We supply spares for industrial lockstitch sewing machines with rotary hooks. We need our own bobbin case: the small cup that holds the lower-thread bobbin on the hook's stationary basket and brakes its thread.

Heights are measured from the plane where the case's open rim must lie.

1. **Volume and cost:** 100,000 a year of one type, at about 2 euros each ex works, tools included.
2. **Bobbin:** 21.2 mm across, 9.0 to 9.2 mm wide, bore 6.0 mm. It must turn freely.
3. **Basket:** bore 22.7 mm, wall 5 mm high. The centre pin is 3.97 mm in diameter. It has a shoulder at height 1.9 mm, a groove from 10.6 to 11.65 mm with a 2.8 mm neck, and a rounded tip at 12.2 mm.
4. **Against turning:** a taller block on the basket has a slot 90 degrees clockwise from the needle, seen from the operator's side. It is 2.8 mm wide, runs from height 6.5 mm upward, is open at the top and reaches 13.5 mm from the axis. Enter it by at least 1.4 mm beyond the basket bore.
5. **Room when latched:** 14 mm high, 14.5 mm from the axis.
6. **Needle side:** an opening at least 12 mm wide at the outside of the closed end, and a gap of at least 4.5 mm through the rim.
7. **Needle thread:** it sweeps over the case up to 5,000 times a minute and must not catch.
8. **Handling:** one finger releases the case with 3 N at most. The bobbin stays in while the case is carried. It pushes onto the pin with 15 N at most. Neither thread nor a cleaning brush may release it.
9. **Abuse:** 10 N on the release at its end of travel; 30 N from a thumb on the rim, or on whatever enters the slot.
10. **Lower thread:** up to 0.3 mm thick, drawn in without tools. Tension can be set from 15 to 40 gf and stays set.
11. **Life:** one year of two-shift work in lint and oil mist, without rust or thread grooves.

# The design

## What the basket leaves for walls

The bobbin's radius is 10.6 mm and the basket's is 11.35, which leaves 0.75 mm for one wall and two clearances. I make the skirt 22.6 mm outside and 21.5 to 21.58 inside, so the wall is about 0.5 mm. The bobbin turns on a central post of 5.85 mm, not on the skirt. Pushed against the post, its flange still clears the wall by 0.07 mm, but a square-edged flange clears the fillet at the cup's floor by only 0.02 mm.

Heights add up in the same way. The bobbin and 0.25 of float end at 9.45 mm, and the latch floor lies at 10.7. A 0.8 mm slide, 0.1 of play and a 0.6 mm lever bring the top to 12.2. The crown stands at 12.7, just above the lever's raised tip. The dome falls away beside that tip, so the needle thread's path there needs a test.

## Holding the pin, the slot and the bobbin with one slide

| Choice | Taken | Alternative | Why the alternative loses |
|---|---|---|---|
| Hold on the pin | Sliding plate with an aperture | Split spring ring in the post | Needs a separate handle, and does not keep the bobbin in |
| Lever hinge | Ears trapped under the slide | Rolled eye on a 1 mm pin, above the slide | The eye is 2.2 mm tall and reaches 13.8 mm, above the crown and in the thread's path; one more piece and a cross hole |
| Slide guide | Dovetail in the body | Straight channel with a cover | A cover and its screws |
| Body | Moulded near to shape | Milled from bar | 24.3 mm bar, 12.7 long, weighs 46 g; the whole case weighs about 9 g |
| Thread brake | Leaf with separate fixing and tension screws | One screw for both | Backing it off for low tension loosens the leaf |

The slide crosses the closed end. At rest its aperture edge lies 1.525 mm from the axis. It overlaps the pin's head by 0.46 mm and clears the neck by 0.125. That clearance matters: the spring must end on the lever's heel, not on the pin, or the lever would rattle.

The slide's nose curls down into the basket slot and reaches 13.16 mm from the axis. Opening the latch draws its tip under the bobbin's flange, by about 0.7 mm at worst. The full curl leaves room for the flange.

## A lever without a pin

The lever's heel turns down through the slide and ends in two ears, which sit in blind seats in the body. The slide covers them. When the lever lifts, the back of the heel pushes the slide about 1.2 mm, and the aperture then clears the pin. The spring acts on the heel above the ears, so it also folds the lever flat.

At 70 degrees the end of the lever's plate lands on the slide, 1.5 mm beyond the ears. With 10 N at the tip, the ears carry 10 × 16.7 / 1.5 = about 110 N together. This load settles the hardened lever and the R0.3 roots.

A stop screw under the slide limits a push on the nose. Without it, a thumb could bring the slide's keyhole over the ears and free the lever.

## How strong the spring should be

The spring has 0.35 mm wire, a 1.4 mm mean diameter and 18 active coils. Its rate is 79,000 × 0.35⁴ / (8 × 1.4³ × 18) = 3.0 N/mm. From 12 mm free to about 10 mm shut it gives about 6 N, and about 9.6 N open.

At the start the heel moves the slide only 0.415 mm per radian, so the tip resists with 6 × 0.415 / 16.7 = 0.15 N plus friction. A 2 N spring would leave a third of that for a brush to overcome. I take the stronger spring and accept a firmer push onto the pin.

## Braking the thread on a half-millimetre skirt

The wall would hold fewer than three turns of an M1.4 × 0.2 thread. A low pad above the basket wall thickens it to about 1.3 mm, for six turns.

The thread enters a 0.4 mm slit through a V mouth at the rim. It passes under the leaf between two rounded holes. The leaf arches over the pad, and its straight end touches the skirt only between those holes. With friction of 0.2 on both sides of the thread, 15 to 40 gf needs a pinch of 0.15/0.4 to 0.39/0.4, or about 0.4 to 1 N. The leaf is formed with preload, so it also loads the tension screw's thread and keeps its setting.

## Pieces for 100,000 a year

The cost aim favours moulding and progressive dies, with cutting only where fit or shape needs it.

| Piece | Material | Process | What it asks of the shape |
|---|---|---|---|
| Body | Case-hardening steel 16MnCr5, standing for a moulding grade such as MIM-8620 | Metal injection moulded; skirt and cup sized; channel, needle opening, slit and holes cut; tumbled, carbonitrided; bore ground, thread path polished; blackened | 0.25° draft from a parting line at the pad's foot; spring pocket open at one end |
| Latch slide | Steel DC01 | Pierced, blanked and curled in a die; tapped; bevels and lead-in ground; carbonitrided, blackened | One thickness; webs wider than 0.8 mm; soft strip for the tight curl |
| Lever | Steel C45 | Pierced, blanked and bent in a die; hardened through, tempered, blackened | Heel and ears in one blank |
| Latch spring | Spring steel | Coiled | Index of 4 |
| Tension leaf | Spring steel, 0.2 mm | Pierced, blanked and formed from hard strip; blackened | Large bend radii |
| Three screws | Bolt steel 23MnB4 | Headed, slotted, thread-rolled, hardened, blackened | Low heads |

The spring and the screws can be bought from specialists to these sizes.

## Closing the latch without rivets

1. Put the spring in its pocket.
2. Feed in the slide from the nose end and push it 2.2 mm past its shut place.
3. Drop the lever's ears through the keyhole into their seats, and let the slide return over them.
4. Fit the stop screw from inside.
5. Fit the leaf with its fixing screw, then the tension screw.
6. Set the tension on a gauge, try the latch on a master pin, and oil it.

## Check against the brief

| Target | Verdict |
|---|---|
| 100,000 a year, 2 euros | Not costed; pieces, finishing and tools must be priced before release. Near-shape moulding, die-made strip parts and a hinge without a pin serve it |
| Bobbin turns freely | To be tested: 0.25 mm end float and 0.07 mm at the wall, but only 0.02 mm between a square-edged flange and the floor's fillet; the moulded cup can vary by more, so its inside needs sizing too |
| Basket and pin | Not shown for moulded parts. As drawn, 0.05 mm radially in the basket, 0.03 mm on the pin's diameter; the leaf's lowest edge is 0.6 mm above the basket wall. Moulding to ±0.3 to 0.5% can vary the skirt by 0.07 to 0.11 mm across, so it must be ground or sized |
| Slot entry, 1.4 mm | Met: 1.8 mm at rest; the nose is 2.5 mm wide |
| Room, 14 high and 14.5 from the axis | Met: 12.7 and 13.2 mm |
| Needle opening 12, rim gap 4.5 | Met: 13.4 and 5.2 mm |
| Needle thread does not catch | To be tested; the lever's raised tip lies below the crown, but more than 1 mm above the dome beside it; if it catches, the tip must be lowered |
| Release, 3 N | Met by calculation: 9.6 × 1.28 / 16.7 = 0.7 N fully open, about 1.1 N with estimated friction |
| Bobbin stays in | Met while the case is carried by its fully open lever, with 0.7 mm overlap; with the lever shut nothing holds the bobbin |
| Push-on, 15 N | To be tested; estimated at 8 to 11 N oiled. Bone dry it may not snap on unless the lever is lifted, which would miss the target; the catch then needs a wider lead-in |
| Brush or thread does not release it | To be tested; the first few degrees resist least, with 0.15 N plus friction; should a brush lift it, the lever needs a detent |
| 10 N at the open stop | To be tested; the heel's corner is estimated to reach yield at its skin; if it stays bent, the heel must be made wider or thicker. The slide sees up to 167 / 0.35 = 480 MPa beside its keyhole and relies on its hard case |
| 30 N on rim or nose | To be tested; about 850 MPa estimated beside the rim gap, which the hardened moulding grade must first be shown to bear, and 30 × 2.5 / 0.267 = 280 MPa in the nose |
| Thread 0.3 mm, no tools | To be tested; the slit is 0.4 mm wide, but the thread must also slip under the leaf and past its prong |
| Tension, 15 to 40 gf, stays set | To be tested; it depends on real thread friction. With the screw fully in, the leaf is estimated at 1,030 MPa beside its hole |
| One year's life, no rust | To be tested; hard skins and oiled black finish serve it |

The pad and leaf depend on the low basket wall. A real basket and pin should be gauged before tools are ordered.

design.py (build123d, millimetres) builds the pieces and their assembly, and ends with product, the parts list, where each made piece names the folder of its shop programs. Its other words: bodies: what moves as one, the first standing still; joints: a tree, each at 0 in the pose drawn; holds_by: the pair that keeps a setting, or hand, or load; flexible: thin and springy; stops: copies that meet at the end of a range; followers: pushed along until they touch; springs: their two ends; order: each copy with the way it comes from, and how far; show: about six seconds of the product at work; comes_out: pulls right out; bends: pressed aside as the other moves; part_of: the larger machine; yearly: how many are made in a year; spec: the ratings, loads, sizes and flows of such a product; aside: pushed off its place meanwhile.

FILE: design.py
"""Bobbin case for an industrial rotary hook."""
from math import acos, asin, cos, degrees, radians, sin, tan

from build123d import *


BOBBIN_W, BOBBIN_BORE, END_FLOAT = 9.2, 6.0, 0.25  # style L bobbin
SKIRT_R, HEIGHT, DRAFT = 11.3, 12.7, 0.25  # the skirt fits the hook's basket
LEAN = tan(radians(DRAFT))
CUP_R, CUP_DEPTH, CUP_FILLET = 10.75, 9.55, 0.25  # clear of the bobbin's flanges
COLLAR_D, COLLAR_Z = 7.6, BOBBIN_W + END_FLOAT  # keeps the bobbin off the floor
POST_D, POST_END = BOBBIN_BORE - 0.15, 1.9
BORE_D = 4.0  # slides on the basket pin: 3.97, with a neck of 2.8 at most
LEAD_IN, RIM_CHAMFER = 0.3, 0.1  # on the post's end and in its bore; on both edges of the rim
EDGE_R = 0.15  # polished edges, over which the needle thread slips
DOME_Y, CROWN_R, DOME_R = 1.3, 4.1, 15.5  # the dome lies off centre, low on the needle's side
SHOULDER_R = 0.3
NEEDLE_Y, NEEDLE_FLAT, NEEDLE_R = -6.1, 4.2, 5.0
NEEDLE_Z, NEEDLE_FILLET = 8.2, 1.0
GAP_W, GAP_TOP, GAP_FLARE, GAP_CORNER = 5.2, 6.4, 5.1, 1.0
FLOOR_Z, CHANNEL_W, DOVETAIL_W, DOVETAIL_ANGLE = 10.7, 7.3, 9.2, 60
LIP_Z = FLOOR_Z + (DOVETAIL_W - CHANNEL_W) / 2 * tan(radians(DOVETAIL_ANGLE))
STEP_X, STEP_FROM, STEP_Y, STEP_RISE = -6.4, 3.0, 7.2, 35
STEP_Z = FLOOR_Z - 0.15  # the moulded step lies under the milled floor, clear of the slide
NOTCH_W, NOTCH_Z = 3.0, 7.0  # for the nose and the stop screw's head
SEAT_L, SEAT_W, SEAT_DEEP, HEEL_WINDOW_L = 1.0, 5.0, 0.85, 2.2  # blind seats for the lever's ears, window for its heel
POCKET_D, POCKET_Y, POCKET_Z, POCKET_END = 1.85, 5.8, 11.0, 5.0  # for the latch spring
LUG_SLOT_H, LUG_SLOT_END = 1.15, -2.2
PAD_ANGLE, PAD_FACE, PAD_R, PAD_BLEND = 50, 12.05, 6.0, 1.0  # a swelling of the skirt that takes the leaf's screws
PAD_Z, PAD_DROP, PAD_RELIEF = 6.3, 0.3, 0.2  # its foot; its roof under the dome; the tension screw's travel
LAND_EDGE, LAND_END, LAND_FALL, LAND_FLARE = 1.0, 1.5, 12, 45  # flat under the fixing screw, and its flanks' angles
ENTRY_ANGLE, ENTRY_Z, ENTRY_D = 11.5, 7.6, 1.4  # thread entry
EXIT_ANGLE, EXIT_Z, EXIT_D = -6, 6.2, 2.1  # takes the leaf's prong
EYE_R = 0.2  # both holes are rounded and cord-polished, inside and outside
SLIT_W, SLIT_LEAN, MOUTH_W, MOUTH_H = 0.4, 22, 1.6, 1.3

# Screws, M1.4 x 0.2: head diameter, diameter of the face that bears, length
THREAD, PITCH = 1.4, 0.2
FIXING_SCREW = (2.2, 2.0, 1.4)
TENSION_SCREW = (2.8, 1.9, 1.5)  # bears close to its shank, so that the leaf can tilt under it
STOP_SCREW = (2.4, 2.2, 0.8)  # only keeps the slide from being pushed as far as its keyhole
HEAD_H, HEAD_FILLET, HEAD_CONE, SLOT_W, SLOT_DEEP = 0.5, 0.2, 10, 0.4, 0.25
FIXING_ANGLE, FIXING_Z, TENSION_Z = 32, 8.5, 8.1  # in line with the pinch, so that the leaf doesn't twist
STOP_X, STOP_SINK_D, STOP_GAP = -6.6, 1.55, 0.25  # the gap is left with the lever wide open

# Latch slide
SLIDE_T = 0.8
SLIDE_W, SLIDE_LAND = 8.85, 0.2  # bevelled edges in the dovetail
HEAD_R, TAIL_R, CORNER_R = 9.1, 8.7, 0.4
CATCH_X = 1.65  # the catch drops into the basket pin's groove, and clears its neck when the heel bears on the wall of its window
CATCH_CONE, CATCH_LEAD = 60, 0.3  # lead-in underneath, which rides over the pin's round tip
APERTURE_W, APERTURE_END = 4.5, -3.7  # clears the basket pin when open
NOSE_W, NOSE_X = 2.5, -10.25
NOSE_BENDS = [(70, 1.8, 0.8), (100, 0.4, 1.0)]  # angle, inner radius, straight after it
LUG_X, LUG_Y = -5.0, 7.0  # bears on the latch spring
HEEL_SLOT_W, HEEL_SLOT_R = 3.4, 0.15  # its corners leave room for the heel's rounded roots
KEYHOLE_X, KEYHOLE_L, KEYHOLE_W, KEYHOLE_R = 2.9, 1.5, 5.1, 0.3  # passes the lever's ears
FITTING_TRAVEL = 2.2  # brings the keyhole over the ears' seats

# Lever: its ears turn in the body under the slide, and the back of its heel pushes the slide open
LEVER_T, LEVER_W, LEVER_TIP = 0.6, 7.0, -10.5
SWEEP_R, SWEEP_CORNER, TIP_CORNER, END_CORNER = 9.3, 2.5, 0.6, 0.3
LIFT_X, LIFT_ANGLE, LIFT_R = -6.0, 6, 3.0
WINDOW_L, WINDOW_W, WINDOW_R = 4.9, 4.5, 0.45
HEEL_W, HEEL_X, HEEL_R = 2.8, 5.0, 0.91
END_ANGLE = 22  # the plate keeps its width so far round that bend; this end lands on the slide and stops the lever
EAR_SPAN = 4.7
ROOT_R = 0.3  # at the roots of heel and ears, which bear the lever's stop
OPENING, LEVER_PLAY = 70, 0.1
LEVER_Z = FLOOR_Z + SLIDE_T + LEVER_PLAY
PIVOT_X, PIVOT_Z = HEEL_X + HEEL_R + LEVER_T / 2, FLOOR_Z - SEAT_DEEP / 2
HEEL_BACK = PIVOT_X + LEVER_T / 2
STROKE = (PIVOT_X - HEEL_X) * (1 - cos(radians(OPENING))) + (LEVER_Z - HEEL_R - PIVOT_Z) * sin(radians(OPENING))

# Tension leaf: a flat, an arch with a seat for the tension screw, and a straight ramp that touches the skirt only at the thread
LEAF_T, ARCH_R, CREST_L = 0.2, 6.5, 2.4
LEAF_ROWS = [(5, 6.9, 10.1), (9.5, 6.5, 11.0), (12.5, 6.4, 9.4), (16.5, 5.6, 9.3)]  # along it, lower edge, upper edge
FORK_AT, FINGER_L = 0.8, 1.7  # past the pinch
FORK_W, PRONG_W, LEAF_CORNER, LEAF_BLEND = 0.6, 1.2, 0.3, 2
PRONG_AT, PRONG_BEND = 1.1, (45, 0.9, 0.35)
LEAF_HOLE = 1.5
ROOT_FREE, ARCH_FREE = -4, 5  # degrees when free: the root springs out and loads the screw, the arch curls in
CREST = PAD_FACE + PAD_RELIEF
ARCH_CENTRE = Vector(CREST - ARCH_R, CREST_L / 2)
ROOT_CENTRE = ARCH_CENTRE.rotate(Axis.Z, -FIXING_ANGLE)
LAND_FACE, FLAT_L = ROOT_CENTRE.X + ARCH_R, LAND_END - ROOT_CENTRE.Y
RAMP_SLOPE = acos((SKIRT_R - ARCH_R) / ARCH_CENTRE.length)
ARCH_ANGLE, RAMP_L = ARCH_CENTRE.get_angle(Vector(1, 0)) + degrees(RAMP_SLOPE), ARCH_CENTRE.length * sin(RAMP_SLOPE)
ROOT_BEND = (FIXING_ANGLE, ARCH_R, CREST_L)
PRONG_TOP = LEAF_ROWS[-1][1] + PRONG_W

SPRING_D, SPRING_WIRE, SPRING_COILS, SPRING_FREE = 1.75, 0.35, 18, 12
SPRING_L = POCKET_END - LUG_X

FAR = 30
LOW = (Align.CENTER, Align.CENTER, Align.MIN)
RIGHT = (Align.MIN, Align.CENTER)
LEFT = (Align.MAX, Align.CENTER)


def bent_line(start, heading, thickness, straight, bends, side):
    """A strip's middle line: a straight, then each (angle, inner radius, straight); side 1 bends left, -1 right."""
    with BuildLine(mode=Mode.PRIVATE) as line:
        run = PolarLine(start, straight, heading)
        for angle, radius, length in bends:
            run = JernArc(run @ 1, run % 1, radius + thickness / 2, side * angle)
            if length:
                run = Line(run @ 1, run @ 1 + (run % 1) * length)
    return line.wire()


def bent_section(start, heading, thickness, straight, bends, side):
    with BuildSketch() as section:
        trace(bent_line(start, heading, thickness, straight, bends, side), thickness)
    return section.sketch


def radial(angle, z):
    """A plane through the body's axis that faces outward at that angle."""
    out = Vector(1, 0, 0).rotate(Axis.Z, angle)
    return Plane((0, 0, z), x_dir=(-out.Y, out.X, 0), z_dir=out)


ENTRY, EXIT = radial(ENTRY_ANGLE, ENTRY_Z), radial(EXIT_ANGLE, EXIT_Z)
ON_LAND, ON_PAD = radial(PAD_ANGLE + FIXING_ANGLE, FIXING_Z).offset(LAND_FACE), radial(PAD_ANGLE, TENSION_Z).offset(PAD_FACE)


def spring_pocket():
    """The room for the latch spring and the slide's lug, open toward the nose."""
    with BuildPart() as pocket:
        with BuildSketch(Plane.YZ.offset(LUG_SLOT_END)), Locations((STEP_FROM, STEP_Z)):
            Rectangle(STEP_Y - STEP_FROM, LUG_SLOT_H, align=Align.MIN)
        extrude(amount=-FAR)
        with BuildSketch(Plane.YZ.offset(POCKET_END)), Locations((POCKET_Y, POCKET_Z)):
            Circle(POCKET_D / 2)
        extrude(amount=-FAR)
    return pocket.part


def under_pad():
    """All that lies under the pad's sloping foot."""
    with BuildPart() as under:
        with BuildSketch(Plane.XZ):
            Polygon((0, -FAR), (FAR, -FAR), (FAR, PAD_Z + 1), (SKIRT_R + 1, PAD_Z + 1), (SKIRT_R, PAD_Z), (0, PAD_Z), align=None)
        revolve(axis=Axis.Z)
    return under.part


def domed(plan, drop=0):
    """The plan drawn up from the parting line to the dome, or to so far below it, with a rounded shoulder."""
    with BuildPart() as top:
        extrude(Pos(0, 0, PAD_Z) * plan, HEIGHT)
        draft(top.faces().sort_by(Axis.Z)[1:-1], Plane.XY.offset(PAD_Z), DRAFT)
        with BuildSketch(Plane.YZ):
            with BuildLine():
                dome = JernArc((DOME_Y + CROWN_R, HEIGHT - drop), (1, 0), DOME_R, -45)
                Polyline(dome @ 1, ((dome @ 1).X, -1), (DOME_Y, -1), (DOME_Y, HEIGHT - drop), dome @ 0)
            make_face()
        revolve(axis=Axis((0, DOME_Y, 0), (0, 0, 1)), mode=Mode.INTERSECT)
        fillet(top.edges().filter_by(GeomType.BSPLINE), SHOULDER_R)
    return top.part


def make_cup():
    """The body without its bore, channel, needle opening, slit and drilled holes."""
    with BuildSketch() as upper:
        Circle(SKIRT_R)
    with BuildSketch() as pad:  # it follows the leaf, and has a land for the fixing screw
        Circle(CUP_R)
        with PolarLocations(PAD_FACE - PAD_R, 1, PAD_ANGLE):
            SlotCenterToCenter(CREST_L, 2 * PAD_R, rotation=90)
        edge, end = Vector(LAND_FACE, -LAND_EDGE), Vector(LAND_FACE, LAND_END)
        Polygon((0, 0), edge + Vector(0, -2).rotate(Axis.Z, -LAND_FALL), edge, end, end + Vector(0, PAD_R).rotate(Axis.Z, LAND_FLARE),
                rotation=PAD_ANGLE + FIXING_ANGLE, align=None)
        fillet(pad.vertices().sort_by_distance(ON_PAD.origin)[2:], PAD_BLEND)

    with BuildPart() as cup:
        # Pad, closed end and skirt
        add(domed(pad.sketch, PAD_DROP))
        add(under_pad(), mode=Mode.SUBTRACT)
        add(domed(upper.sketch))
        with BuildSketch(Plane.XZ) as skirt:
            Polygon((0, 0), (SKIRT_R - PAD_Z * LEAN, 0), (SKIRT_R, PAD_Z), (0, PAD_Z), align=None)
            chamfer(skirt.vertices().sort_by_distance((SKIRT_R, 0))[0], RIM_CHAMFER)
        revolve(axis=Axis.Z)

        # Room for the bobbin, round the post and its thrust collar
        with BuildSketch(Plane.XZ) as room:
            rim, tip = CUP_R + (CUP_DEPTH - RIM_CHAMFER) * LEAN, POST_D / 2 - (COLLAR_Z - POST_END) * LEAN
            Polygon((0, -1), (rim + RIM_CHAMFER + 1, -1), (rim, RIM_CHAMFER), (CUP_R, CUP_DEPTH), (COLLAR_D / 2, CUP_DEPTH),
                    (COLLAR_D / 2, COLLAR_Z), (POST_D / 2, COLLAR_Z), (tip, POST_END),
                    (BORE_D / 2 + LEAD_IN, POST_END), (0, POST_END + BORE_D / 2 + LEAD_IN), align=None)
            for corner, radius in (((CUP_R, CUP_DEPTH), CUP_FILLET), ((tip, POST_END), LEAD_IN)):
                fillet(room.vertices().sort_by_distance(corner)[0], radius)
        revolve(axis=Axis.Z, mode=Mode.SUBTRACT)

        # Mouth of the thread slit
        with BuildSketch(ENTRY.offset(CUP_R - 1)), Locations((ENTRY_Z * tan(radians(SLIT_LEAN)), -ENTRY_Z)):
            Polygon((-MOUTH_W / 2, 0), (MOUTH_W / 2, 0), (-MOUTH_H * tan(radians(SLIT_LEAN)), MOUTH_H), align=None)
        extrude(amount=2, mode=Mode.SUBTRACT)

        # Rim gap, which flares toward the needle opening
        with BuildSketch(Plane.XZ.offset(-NEEDLE_Y)) as gap:
            Polygon((0, -1), (GAP_FLARE, -1), (GAP_FLARE, 0), (GAP_W / 2, 0), (GAP_W / 2, GAP_TOP),
                    (GAP_FLARE, NEEDLE_Z), (0, NEEDLE_Z), align=None)
            fillet(gap.vertices().sort_by_distance((GAP_W / 2, 0))[0], GAP_CORNER)
            mirror(about=Plane.YZ)
        extrude(amount=SKIRT_R, mode=Mode.SUBTRACT)

        # Step in the rear cheek, which lets in the spring and the slide's lug
        with BuildSketch(Plane.YZ.offset(STEP_X)):
            Polygon((STEP_FROM, STEP_Z), (STEP_Y, STEP_Z), (STEP_Y + FAR, STEP_Z + FAR * tan(radians(STEP_RISE))),
                    (STEP_FROM, FAR), align=None)
        extrude(amount=-FAR, mode=Mode.SUBTRACT)
        fillet(cup.edges().sort_by_distance((STEP_X, STEP_Y, HEIGHT))[0], EDGE_R)
        add(spring_pocket(), mode=Mode.SUBTRACT)

        # Notch for the nose and the stop screw, window for the heel with a seat for each ear
        with BuildSketch(Plane.XY.offset(NOTCH_Z)):
            with Locations((STOP_X + STOP_SCREW[0] / 2 + STROKE + STOP_GAP, 0)):
                RectangleRounded(SKIRT_R, NOTCH_W, CORNER_R, align=LEFT)
            with Locations((PIVOT_X - SEAT_DEEP / 2, 0)):
                Rectangle(HEEL_WINDOW_L, HEEL_SLOT_W, align=RIGHT)
        with BuildSketch(Plane.XY.offset(FLOOR_Z - SEAT_DEEP)), Locations((PIVOT_X - SEAT_DEEP / 2, 0)):
            Rectangle(SEAT_L, SEAT_W, align=RIGHT)
        extrude(amount=HEIGHT, mode=Mode.SUBTRACT)
    return cup.part


def needle_opening(stock=0):
    with BuildPart() as opening:
        with BuildSketch(Plane.XY.offset(NEEDLE_Z)), Locations((0, NEEDLE_Y - NEEDLE_R)):
            SlotCenterToCenter(NEEDLE_FLAT, 2 * (NEEDLE_R - stock))
        extrude(amount=HEIGHT)
        fillet(opening.edges().group_by(Axis.Z)[0], NEEDLE_FILLET)
    return opening.part


def make_body():
    with BuildPart() as body:
        add(make_cup())
        add(needle_opening(), mode=Mode.SUBTRACT)
        Hole(BORE_D / 2)

        # Dovetail channel
        with BuildSketch(Plane.YZ):
            Polygon((0, FLOOR_Z), (DOVETAIL_W / 2, FLOOR_Z), (CHANNEL_W / 2, LIP_Z), (CHANNEL_W / 2, FAR), (0, FAR), align=None)
            mirror(about=Plane.YZ)
        extrude(amount=FAR, both=True, mode=Mode.SUBTRACT)

        # Thread path: entry hole, exit hole, slit
        for plane, diameter in ((ENTRY, ENTRY_D), (EXIT, EXIT_D)):
            with Locations(plane.offset(SKIRT_R)):
                Hole(diameter / 2, 1)
            fillet(body.edges(Select.LAST).filter_by(GeomType.BSPLINE), EYE_R)
        with BuildSketch(ENTRY.offset(CUP_R - 1)):
            Rectangle(SLIT_W, HEIGHT, rotation=SLIT_LEAN, align=(Align.CENTER, Align.MAX))
        extrude(amount=2, mode=Mode.SUBTRACT)

        # Tapped holes
        with Locations(ON_LAND, ON_PAD):
            Hole(THREAD / 2, 2)
    return body.part


def slide_plan(nose_end):
    """The slide's outline, with its nose flat as far as nose_end."""
    edge = SLIDE_W / 2
    with BuildSketch() as plan:
        with BuildLine():
            head = CenterArc((0, 0), HEAD_R, 90, 180)
            tail = CenterArc((0, 0), TAIL_R, 270, 180)
            Line(head @ 1, tail @ 0)
            Line(tail @ 1, head @ 0)
        make_face()
        Polygon((-FAR, -edge), (FAR, -edge), (FAR, edge), (LUG_X, edge), (LUG_X, LUG_Y), (-FAR, LUG_Y),
                align=None, mode=Mode.INTERSECT)
        Rectangle(-nose_end, NOSE_W, align=LEFT)
        fillet(plan.vertices().filter_by_position(Axis.X, -HEAD_R, TAIL_R), CORNER_R)
        with BuildSketch(mode=Mode.SUBTRACT) as aperture:
            with Locations((CATCH_X - APERTURE_W / 2, 0)):
                Circle(APERTURE_W / 2)
                Rectangle(CATCH_X - APERTURE_W / 2 - APERTURE_END, APERTURE_W, align=LEFT)
            fillet(aperture.vertices().group_by(Axis.X)[0], 2 * CORNER_R)
        with Locations((HEEL_BACK, 0)):
            RectangleRounded(HEEL_BACK - KEYHOLE_X, HEEL_SLOT_W, HEEL_SLOT_R, align=LEFT, mode=Mode.SUBTRACT)
        with Locations((KEYHOLE_X, 0)):
            RectangleRounded(KEYHOLE_L, KEYHOLE_W, KEYHOLE_R, align=RIGHT, mode=Mode.SUBTRACT)
    return plan.sketch


def make_slide():
    with BuildPart() as slide:
        extrude(slide_plan(NOSE_X), SLIDE_T)
        with BuildSketch(Plane.XZ):
            add(bent_section((-HEAD_R, SLIDE_T / 2), 180, SLIDE_T, -HEAD_R - NOSE_X, NOSE_BENDS, 1))
        extrude(amount=NOSE_W / 2, both=True)
        for side, start in ((-1, -HEAD_R), (1, LUG_X + CORNER_R)):  # guide bevels
            with BuildSketch(Plane.YZ.offset(start)):
                edge = side * SLIDE_W / 2
                Polygon((edge, SLIDE_LAND), (edge, SLIDE_LAND + 1), (edge - side / tan(radians(DOVETAIL_ANGLE)), SLIDE_LAND + 1), align=None)
            extrude(amount=FAR, dir=(1, 0, 0), mode=Mode.SUBTRACT)
        with Locations(Plane((CATCH_X - APERTURE_W / 2, 0, 0), z_dir=(0, 0, -1))):
            CounterSinkHole(APERTURE_W / 2, APERTURE_W / 2 + CATCH_LEAD, counter_sink_angle=CATCH_CONE)
        with Locations(Plane((STOP_X, 0, 0), z_dir=(0, 0, -1))):
            CounterSinkHole(THREAD / 2, STOP_SINK_D / 2, counter_sink_angle=90)
    return slide.part


def lever_plan(end):
    """The lever's plate as far as end, without its heel."""
    half = LEVER_W / 2
    with BuildSketch() as plan:
        with BuildLine():
            sweep = JernArc((LEVER_TIP, -half), (0, 1), SWEEP_R, -degrees(asin(LEVER_W / SWEEP_R)))
            Polyline(sweep @ 1, (end, half), (end, -half), sweep @ 0)
        make_face()
        fillet(plan.vertices().sort_by_distance(sweep @ 0)[0], TIP_CORNER)
        fillet(plan.vertices().sort_by_distance(sweep @ 1)[0], SWEEP_CORNER)
        RectangleRounded(WINDOW_L, WINDOW_W, WINDOW_R, mode=Mode.SUBTRACT)
    return plan.sketch


def make_lever():
    drop, start = LEVER_Z - PIVOT_Z, (HEEL_X - 1, LEVER_T / 2)
    with BuildPart() as heel:  # with its ears
        with BuildSketch(Plane.XZ):
            add(bent_section(start, 0, LEVER_T, 1, [(90, HEEL_R, drop - HEEL_R + LEVER_T / 2)], -1))
        extrude(amount=EAR_SPAN / 2, both=True)
        with BuildSketch(Plane.YZ):
            with Locations((HEEL_W / 2, LEVER_T / 2 - drop)):
                RectangleRounded(FAR, FAR, ROOT_R, align=Align.MIN)
            mirror(about=Plane.YZ)
        extrude(amount=FAR, mode=Mode.SUBTRACT)

    with BuildPart() as lever:
        with BuildSketch(Plane.XZ):  # the free end rises for a fingernail
            add(bent_section((HEEL_X, LEVER_T / 2), 180, LEVER_T, HEEL_X - LIFT_X, [(LIFT_ANGLE, LIFT_R, LEVER_W)], -1))
        extrude(amount=LEVER_W, both=True)
        extrude(lever_plan(HEEL_X), LEVER_W, both=True, mode=Mode.INTERSECT)
        top = lever.faces().filter_by(Plane.XY).sort_by(Axis.Z)[-1]
        fillet(top.edges().filter_by(Axis.X), EDGE_R)
        with BuildSketch(Plane.XZ):  # the plate's end
            add(bent_section(start, 0, LEVER_T, 1, [(END_ANGLE, HEEL_R, 0)], -1))
        extrude(amount=LEVER_W / 2, both=True)
        fillet(lever.faces().sort_by(Axis.X)[-1].edges().sort_by(SortBy.LENGTH)[:2], END_CORNER)
        add(heel.part)
        flanks = lever.edges().filter_by(GeomType.LINE).filter_by(lambda edge: abs(abs(edge.center().Y) - HEEL_W / 2) < 0.001)
        fillet(flanks.sort_by(Axis.Z)[-2:], ROOT_R)
    return lever.part


def leaf_outline(start, end, across):
    """The leaf's upper and lower edge from start to end; across gives the place of each length along it."""
    rows = [(start, *LEAF_ROWS[0][1:]), *[(across(along), low, high) for along, low, high in LEAF_ROWS], (end, *LEAF_ROWS[-1][1:])]
    with BuildSketch() as outline:
        Polygon(*[(x, low) for x, low, _ in rows], *[(x, high) for x, _, high in reversed(rows)], align=None)
        fillet(outline.vertices().sort_by(Axis.X)[2:-2], LEAF_BLEND)
    return outline.sketch

def make_leaf():
    strip = (Vector(LAND_FACE + LEAF_T / 2, LAND_END).rotate(Axis.Z, FIXING_ANGLE), FIXING_ANGLE - 90, LEAF_T, FLAT_L)
    blade = [ROOT_BEND, (ARCH_ANGLE, ARCH_R, RAMP_L + FINGER_L)]
    prong = [ROOT_BEND, (ARCH_ANGLE, ARCH_R, RAMP_L + PRONG_AT), PRONG_BEND]
    middle = bent_line(*strip, blade, -1)
    with BuildPart() as leaf:
        with BuildSketch(Plane.XY.offset(PRONG_TOP)):  # blade and guide finger
            add(bent_section(*strip, blade, -1))
        extrude(amount=HEIGHT)
        extrude(bent_section(*strip, prong, -1), PRONG_TOP, dir=(0, 0, 1))  # the prong dips into the exit hole
        with BuildSketch(Plane(origin=(0, 0, 0), x_dir=(0, -1, 0), z_dir=(-1, 0, 0))):
            add(leaf_outline(-FAR, FAR, lambda along: -(middle @ (along / middle.length)).Y))
        extrude(amount=-FAR, mode=Mode.INTERSECT)
        with BuildSketch(radial(-ARCH_ANGLE, PRONG_TOP + FORK_W / 2)), Locations((-FORK_AT, 0)):  # the thread leaves by this fork
            SlotOverall(FAR, FORK_W, align=LEFT)
        extrude(amount=FAR, mode=Mode.SUBTRACT)
        with Locations(radial(FIXING_ANGLE, FIXING_Z).offset(LAND_FACE + LEAF_T), radial(0, TENSION_Z).offset(CREST + LEAF_T)):
            Hole(LEAF_HOLE / 2, 1)
        corners = leaf.edges().filter_by(lambda edge: abs(edge.length - LEAF_T) < 0.001).sort_by(Axis.Y)
        fillet(corners[-2:] + corners[:4], LEAF_CORNER)
    return leaf.part


def make_screw(head, bearing, length):
    with BuildPart() as screw:
        with BuildSketch(Plane.XZ):
            Polygon((0, -length), (THREAD / 2, -length), (THREAD / 2, 0), (bearing / 2, 0),
                    (head / 2, (head - bearing) / 2 * tan(radians(HEAD_CONE))), (head / 2, HEAD_H), (0, HEAD_H), align=None)
        revolve(axis=Axis.Z)
        fillet(screw.edges().filter_by(GeomType.CIRCLE).sort_by(Axis.Z)[-1], HEAD_FILLET)
        chamfer(screw.edges().filter_by(GeomType.CIRCLE).sort_by(Axis.Z)[0], PITCH / 2)
        with Locations((0, 0, HEAD_H)):
            Box(FAR, SLOT_W, 2 * SLOT_DEEP, mode=Mode.SUBTRACT)
    return screw.part


def make_spring():
    with BuildPart() as spring:
        Cylinder(SPRING_D / 2, SPRING_L, align=LOW)
        Hole(SPRING_D / 2 - SPRING_WIRE)
    return spring.part


if __name__ == "__main__":
    assembly = Compound(children=[
        Location() * make_body(),  # Body-1
        Location((0, 0, FLOOR_Z)) * make_slide(),  # Latch slide-1
        Location((0, 0, LEVER_Z)) * make_lever(),  # Lever-1
        Location((LUG_X, POCKET_Y, POCKET_Z), (0, 90, 0)) * make_spring(),  # Latch spring-1
        Location((0, 0, 0), (0, 0, PAD_ANGLE)) * make_leaf(),  # Tension leaf-1
        ON_PAD.offset(PAD_RELIEF + LEAF_T).location * make_screw(*TENSION_SCREW),  # Tension screw-1
        ON_LAND.offset(LEAF_T).location * make_screw(*FIXING_SCREW),  # Fixing screw-1
        Location((STOP_X, 0, FLOOR_Z), (180, 0, 0)) * make_screw(*STOP_SCREW),  # Stop screw-1
    ])


def thread(male, start, end):
    return {"male": male, "d": THREAD, "pitch": PITCH, "from": list(start), "to": list(end)}


def screw_entry(folder, length):
    return {"folder": folder, "material": "bolt steel 23MnB4", "finish": BLACK, "threads": [thread(True, (0, 0, 0), (0, 0, -length))]}


OUT = list(ON_PAD.z_dir)
BLACK = "blackened steel"  # black oxide, sealed with oil
product = {
    "name": "Bobbin case",
    "yearly": 100000,
    "part_of": "lockstitch sewing machine",
    "pieces": {
        "Body": {"folder": "body", "material": "case-hardening steel 16MnCr5", "finish": BLACK,
                 "threads": [thread(False, face.origin, face.offset(CUP_R - PAD_FACE).origin) for face in (ON_LAND, ON_PAD)]},
        "Latch slide": {"folder": "slide", "material": "steel DC01", "finish": BLACK,
                        "threads": [thread(False, (STOP_X, 0, 0), (STOP_X, 0, SLIDE_T))]},
        "Lever": {"folder": "lever", "material": "steel C45", "finish": BLACK},
        "Latch spring": {"folder": "spring", "material": "spring steel", "finish": "steel"},
        "Tension leaf": {"folder": "leaf", "material": "spring steel", "finish": BLACK, "flexible": True},
        "Tension screw": screw_entry("tension_screw", TENSION_SCREW[2]),
        "Fixing screw": screw_entry("fixing_screw", FIXING_SCREW[2]),
        "Stop screw": screw_entry("stop_screw", STOP_SCREW[2]),
    },
    "bodies": {"case": ["Body-1"], "slide": ["Latch slide-1", "Stop screw-1"], "lever": ["Lever-1"], "adjuster": ["Tension screw-1"]},
    "joints": [
        {"name": "lift", "type": "hinge", "on": "case", "moves": "lever", "at": [PIVOT_X, 0, PIVOT_Z], "axis": [0, 1, 0],
         "range": [0, OPENING]},  # the square ears rock and shift a little in their seats, about no fixed axis
        {"name": "latch", "type": "slide", "on": "case", "moves": "slide", "at": [0, 0, POCKET_Z], "axis": [1, 0, 0],
         "range": [0, STROKE + STOP_GAP]},
        {"name": "tension", "type": "screw", "on": "case", "moves": "adjuster", "at": list(ON_PAD.origin),
         "axis": OUT, "pitch": PITCH, "range": [-360 * PAD_RELIEF / PITCH, 360 * (TENSION_SCREW[2] - LEAF_T - PAD_RELIEF) / PITCH],
         "comes_out": True, "holds_by": ["Tension leaf-1", "Tension screw-1"]},
    ],
    "followers": [{"joint": "latch", "between": ["Latch slide-1", "Lever-1"], "toward": -1}],
    "stops": [{"joint": "lift", "at": 0, "between": ["Lever-1", "Latch slide-1"]},
              {"joint": "lift", "at": OPENING, "between": ["Lever-1", "Latch slide-1"]},
              {"joint": "latch", "at": STROKE + STOP_GAP, "between": ["Stop screw-1", "Body-1"]}],
    "springs": [{"copy": "Latch spring-1", "from": ["case", [POCKET_END, POCKET_Y, POCKET_Z]], "to": ["slide", [LUG_X, POCKET_Y, POCKET_Z]]}],
    "bends": [["Tension leaf-1", "Tension screw-1"]],
    "order": [
        {"put": ["Body-1"]},
        {"put": ["Latch spring-1"], "from": [-1, 0, 0], "travel": 15},
        {"put": ["Latch slide-1"], "from": [-1, 0, 0], "travel": 22},
        # pushing the slide aside squeezes the latch spring as well
        {"put": ["Lever-1"], "from": [0, 0, 1], "travel": 5, "aside": {"Latch slide-1": [FITTING_TRAVEL, 0, 0]}},
        {"put": ["Stop screw-1"], "from": [0, 0, -1], "travel": 12},  # its thread has a dry locking patch
        {"put": ["Tension leaf-1"], "from": OUT, "travel": 8},
        {"put": ["Fixing screw-1"], "from": list(ON_LAND.z_dir), "travel": 5},
        {"put": ["Tension screw-1"], "from": OUT, "travel": 5},
    ],
    "spec": {"grams": 9, "work": [{"drive": "lift", "by": "finger", "out": "latch", "travel": STROKE}],
             "loads": [{"joint": "lift", "newtons": 10},  # a fingernail against the open stop
                       {"on": "Latch slide-1", "newtons": 30, "way": [1, 0, 0], "at": [-12.9, 0, 8.8]},  # a thumb on the nose
                       {"on": "Body-1", "newtons": 30, "way": [0, 1, 0], "at": [4, -10.5, 3]}]},  # a pinch beside the rim gap
    "show": [
        {"move": {"lift": OPENING}, "seconds": 1.5},
        {"move": {"lift": 0}, "seconds": 0.7},
        {"move": {"tension": -180}, "seconds": 1},
        {"move": {"tension": 0}, "seconds": 0.8},
        {"move": {"lift": OPENING}, "seconds": 1.3},
        {"move": {"lift": 0}, "seconds": 0.7},
    ],
}
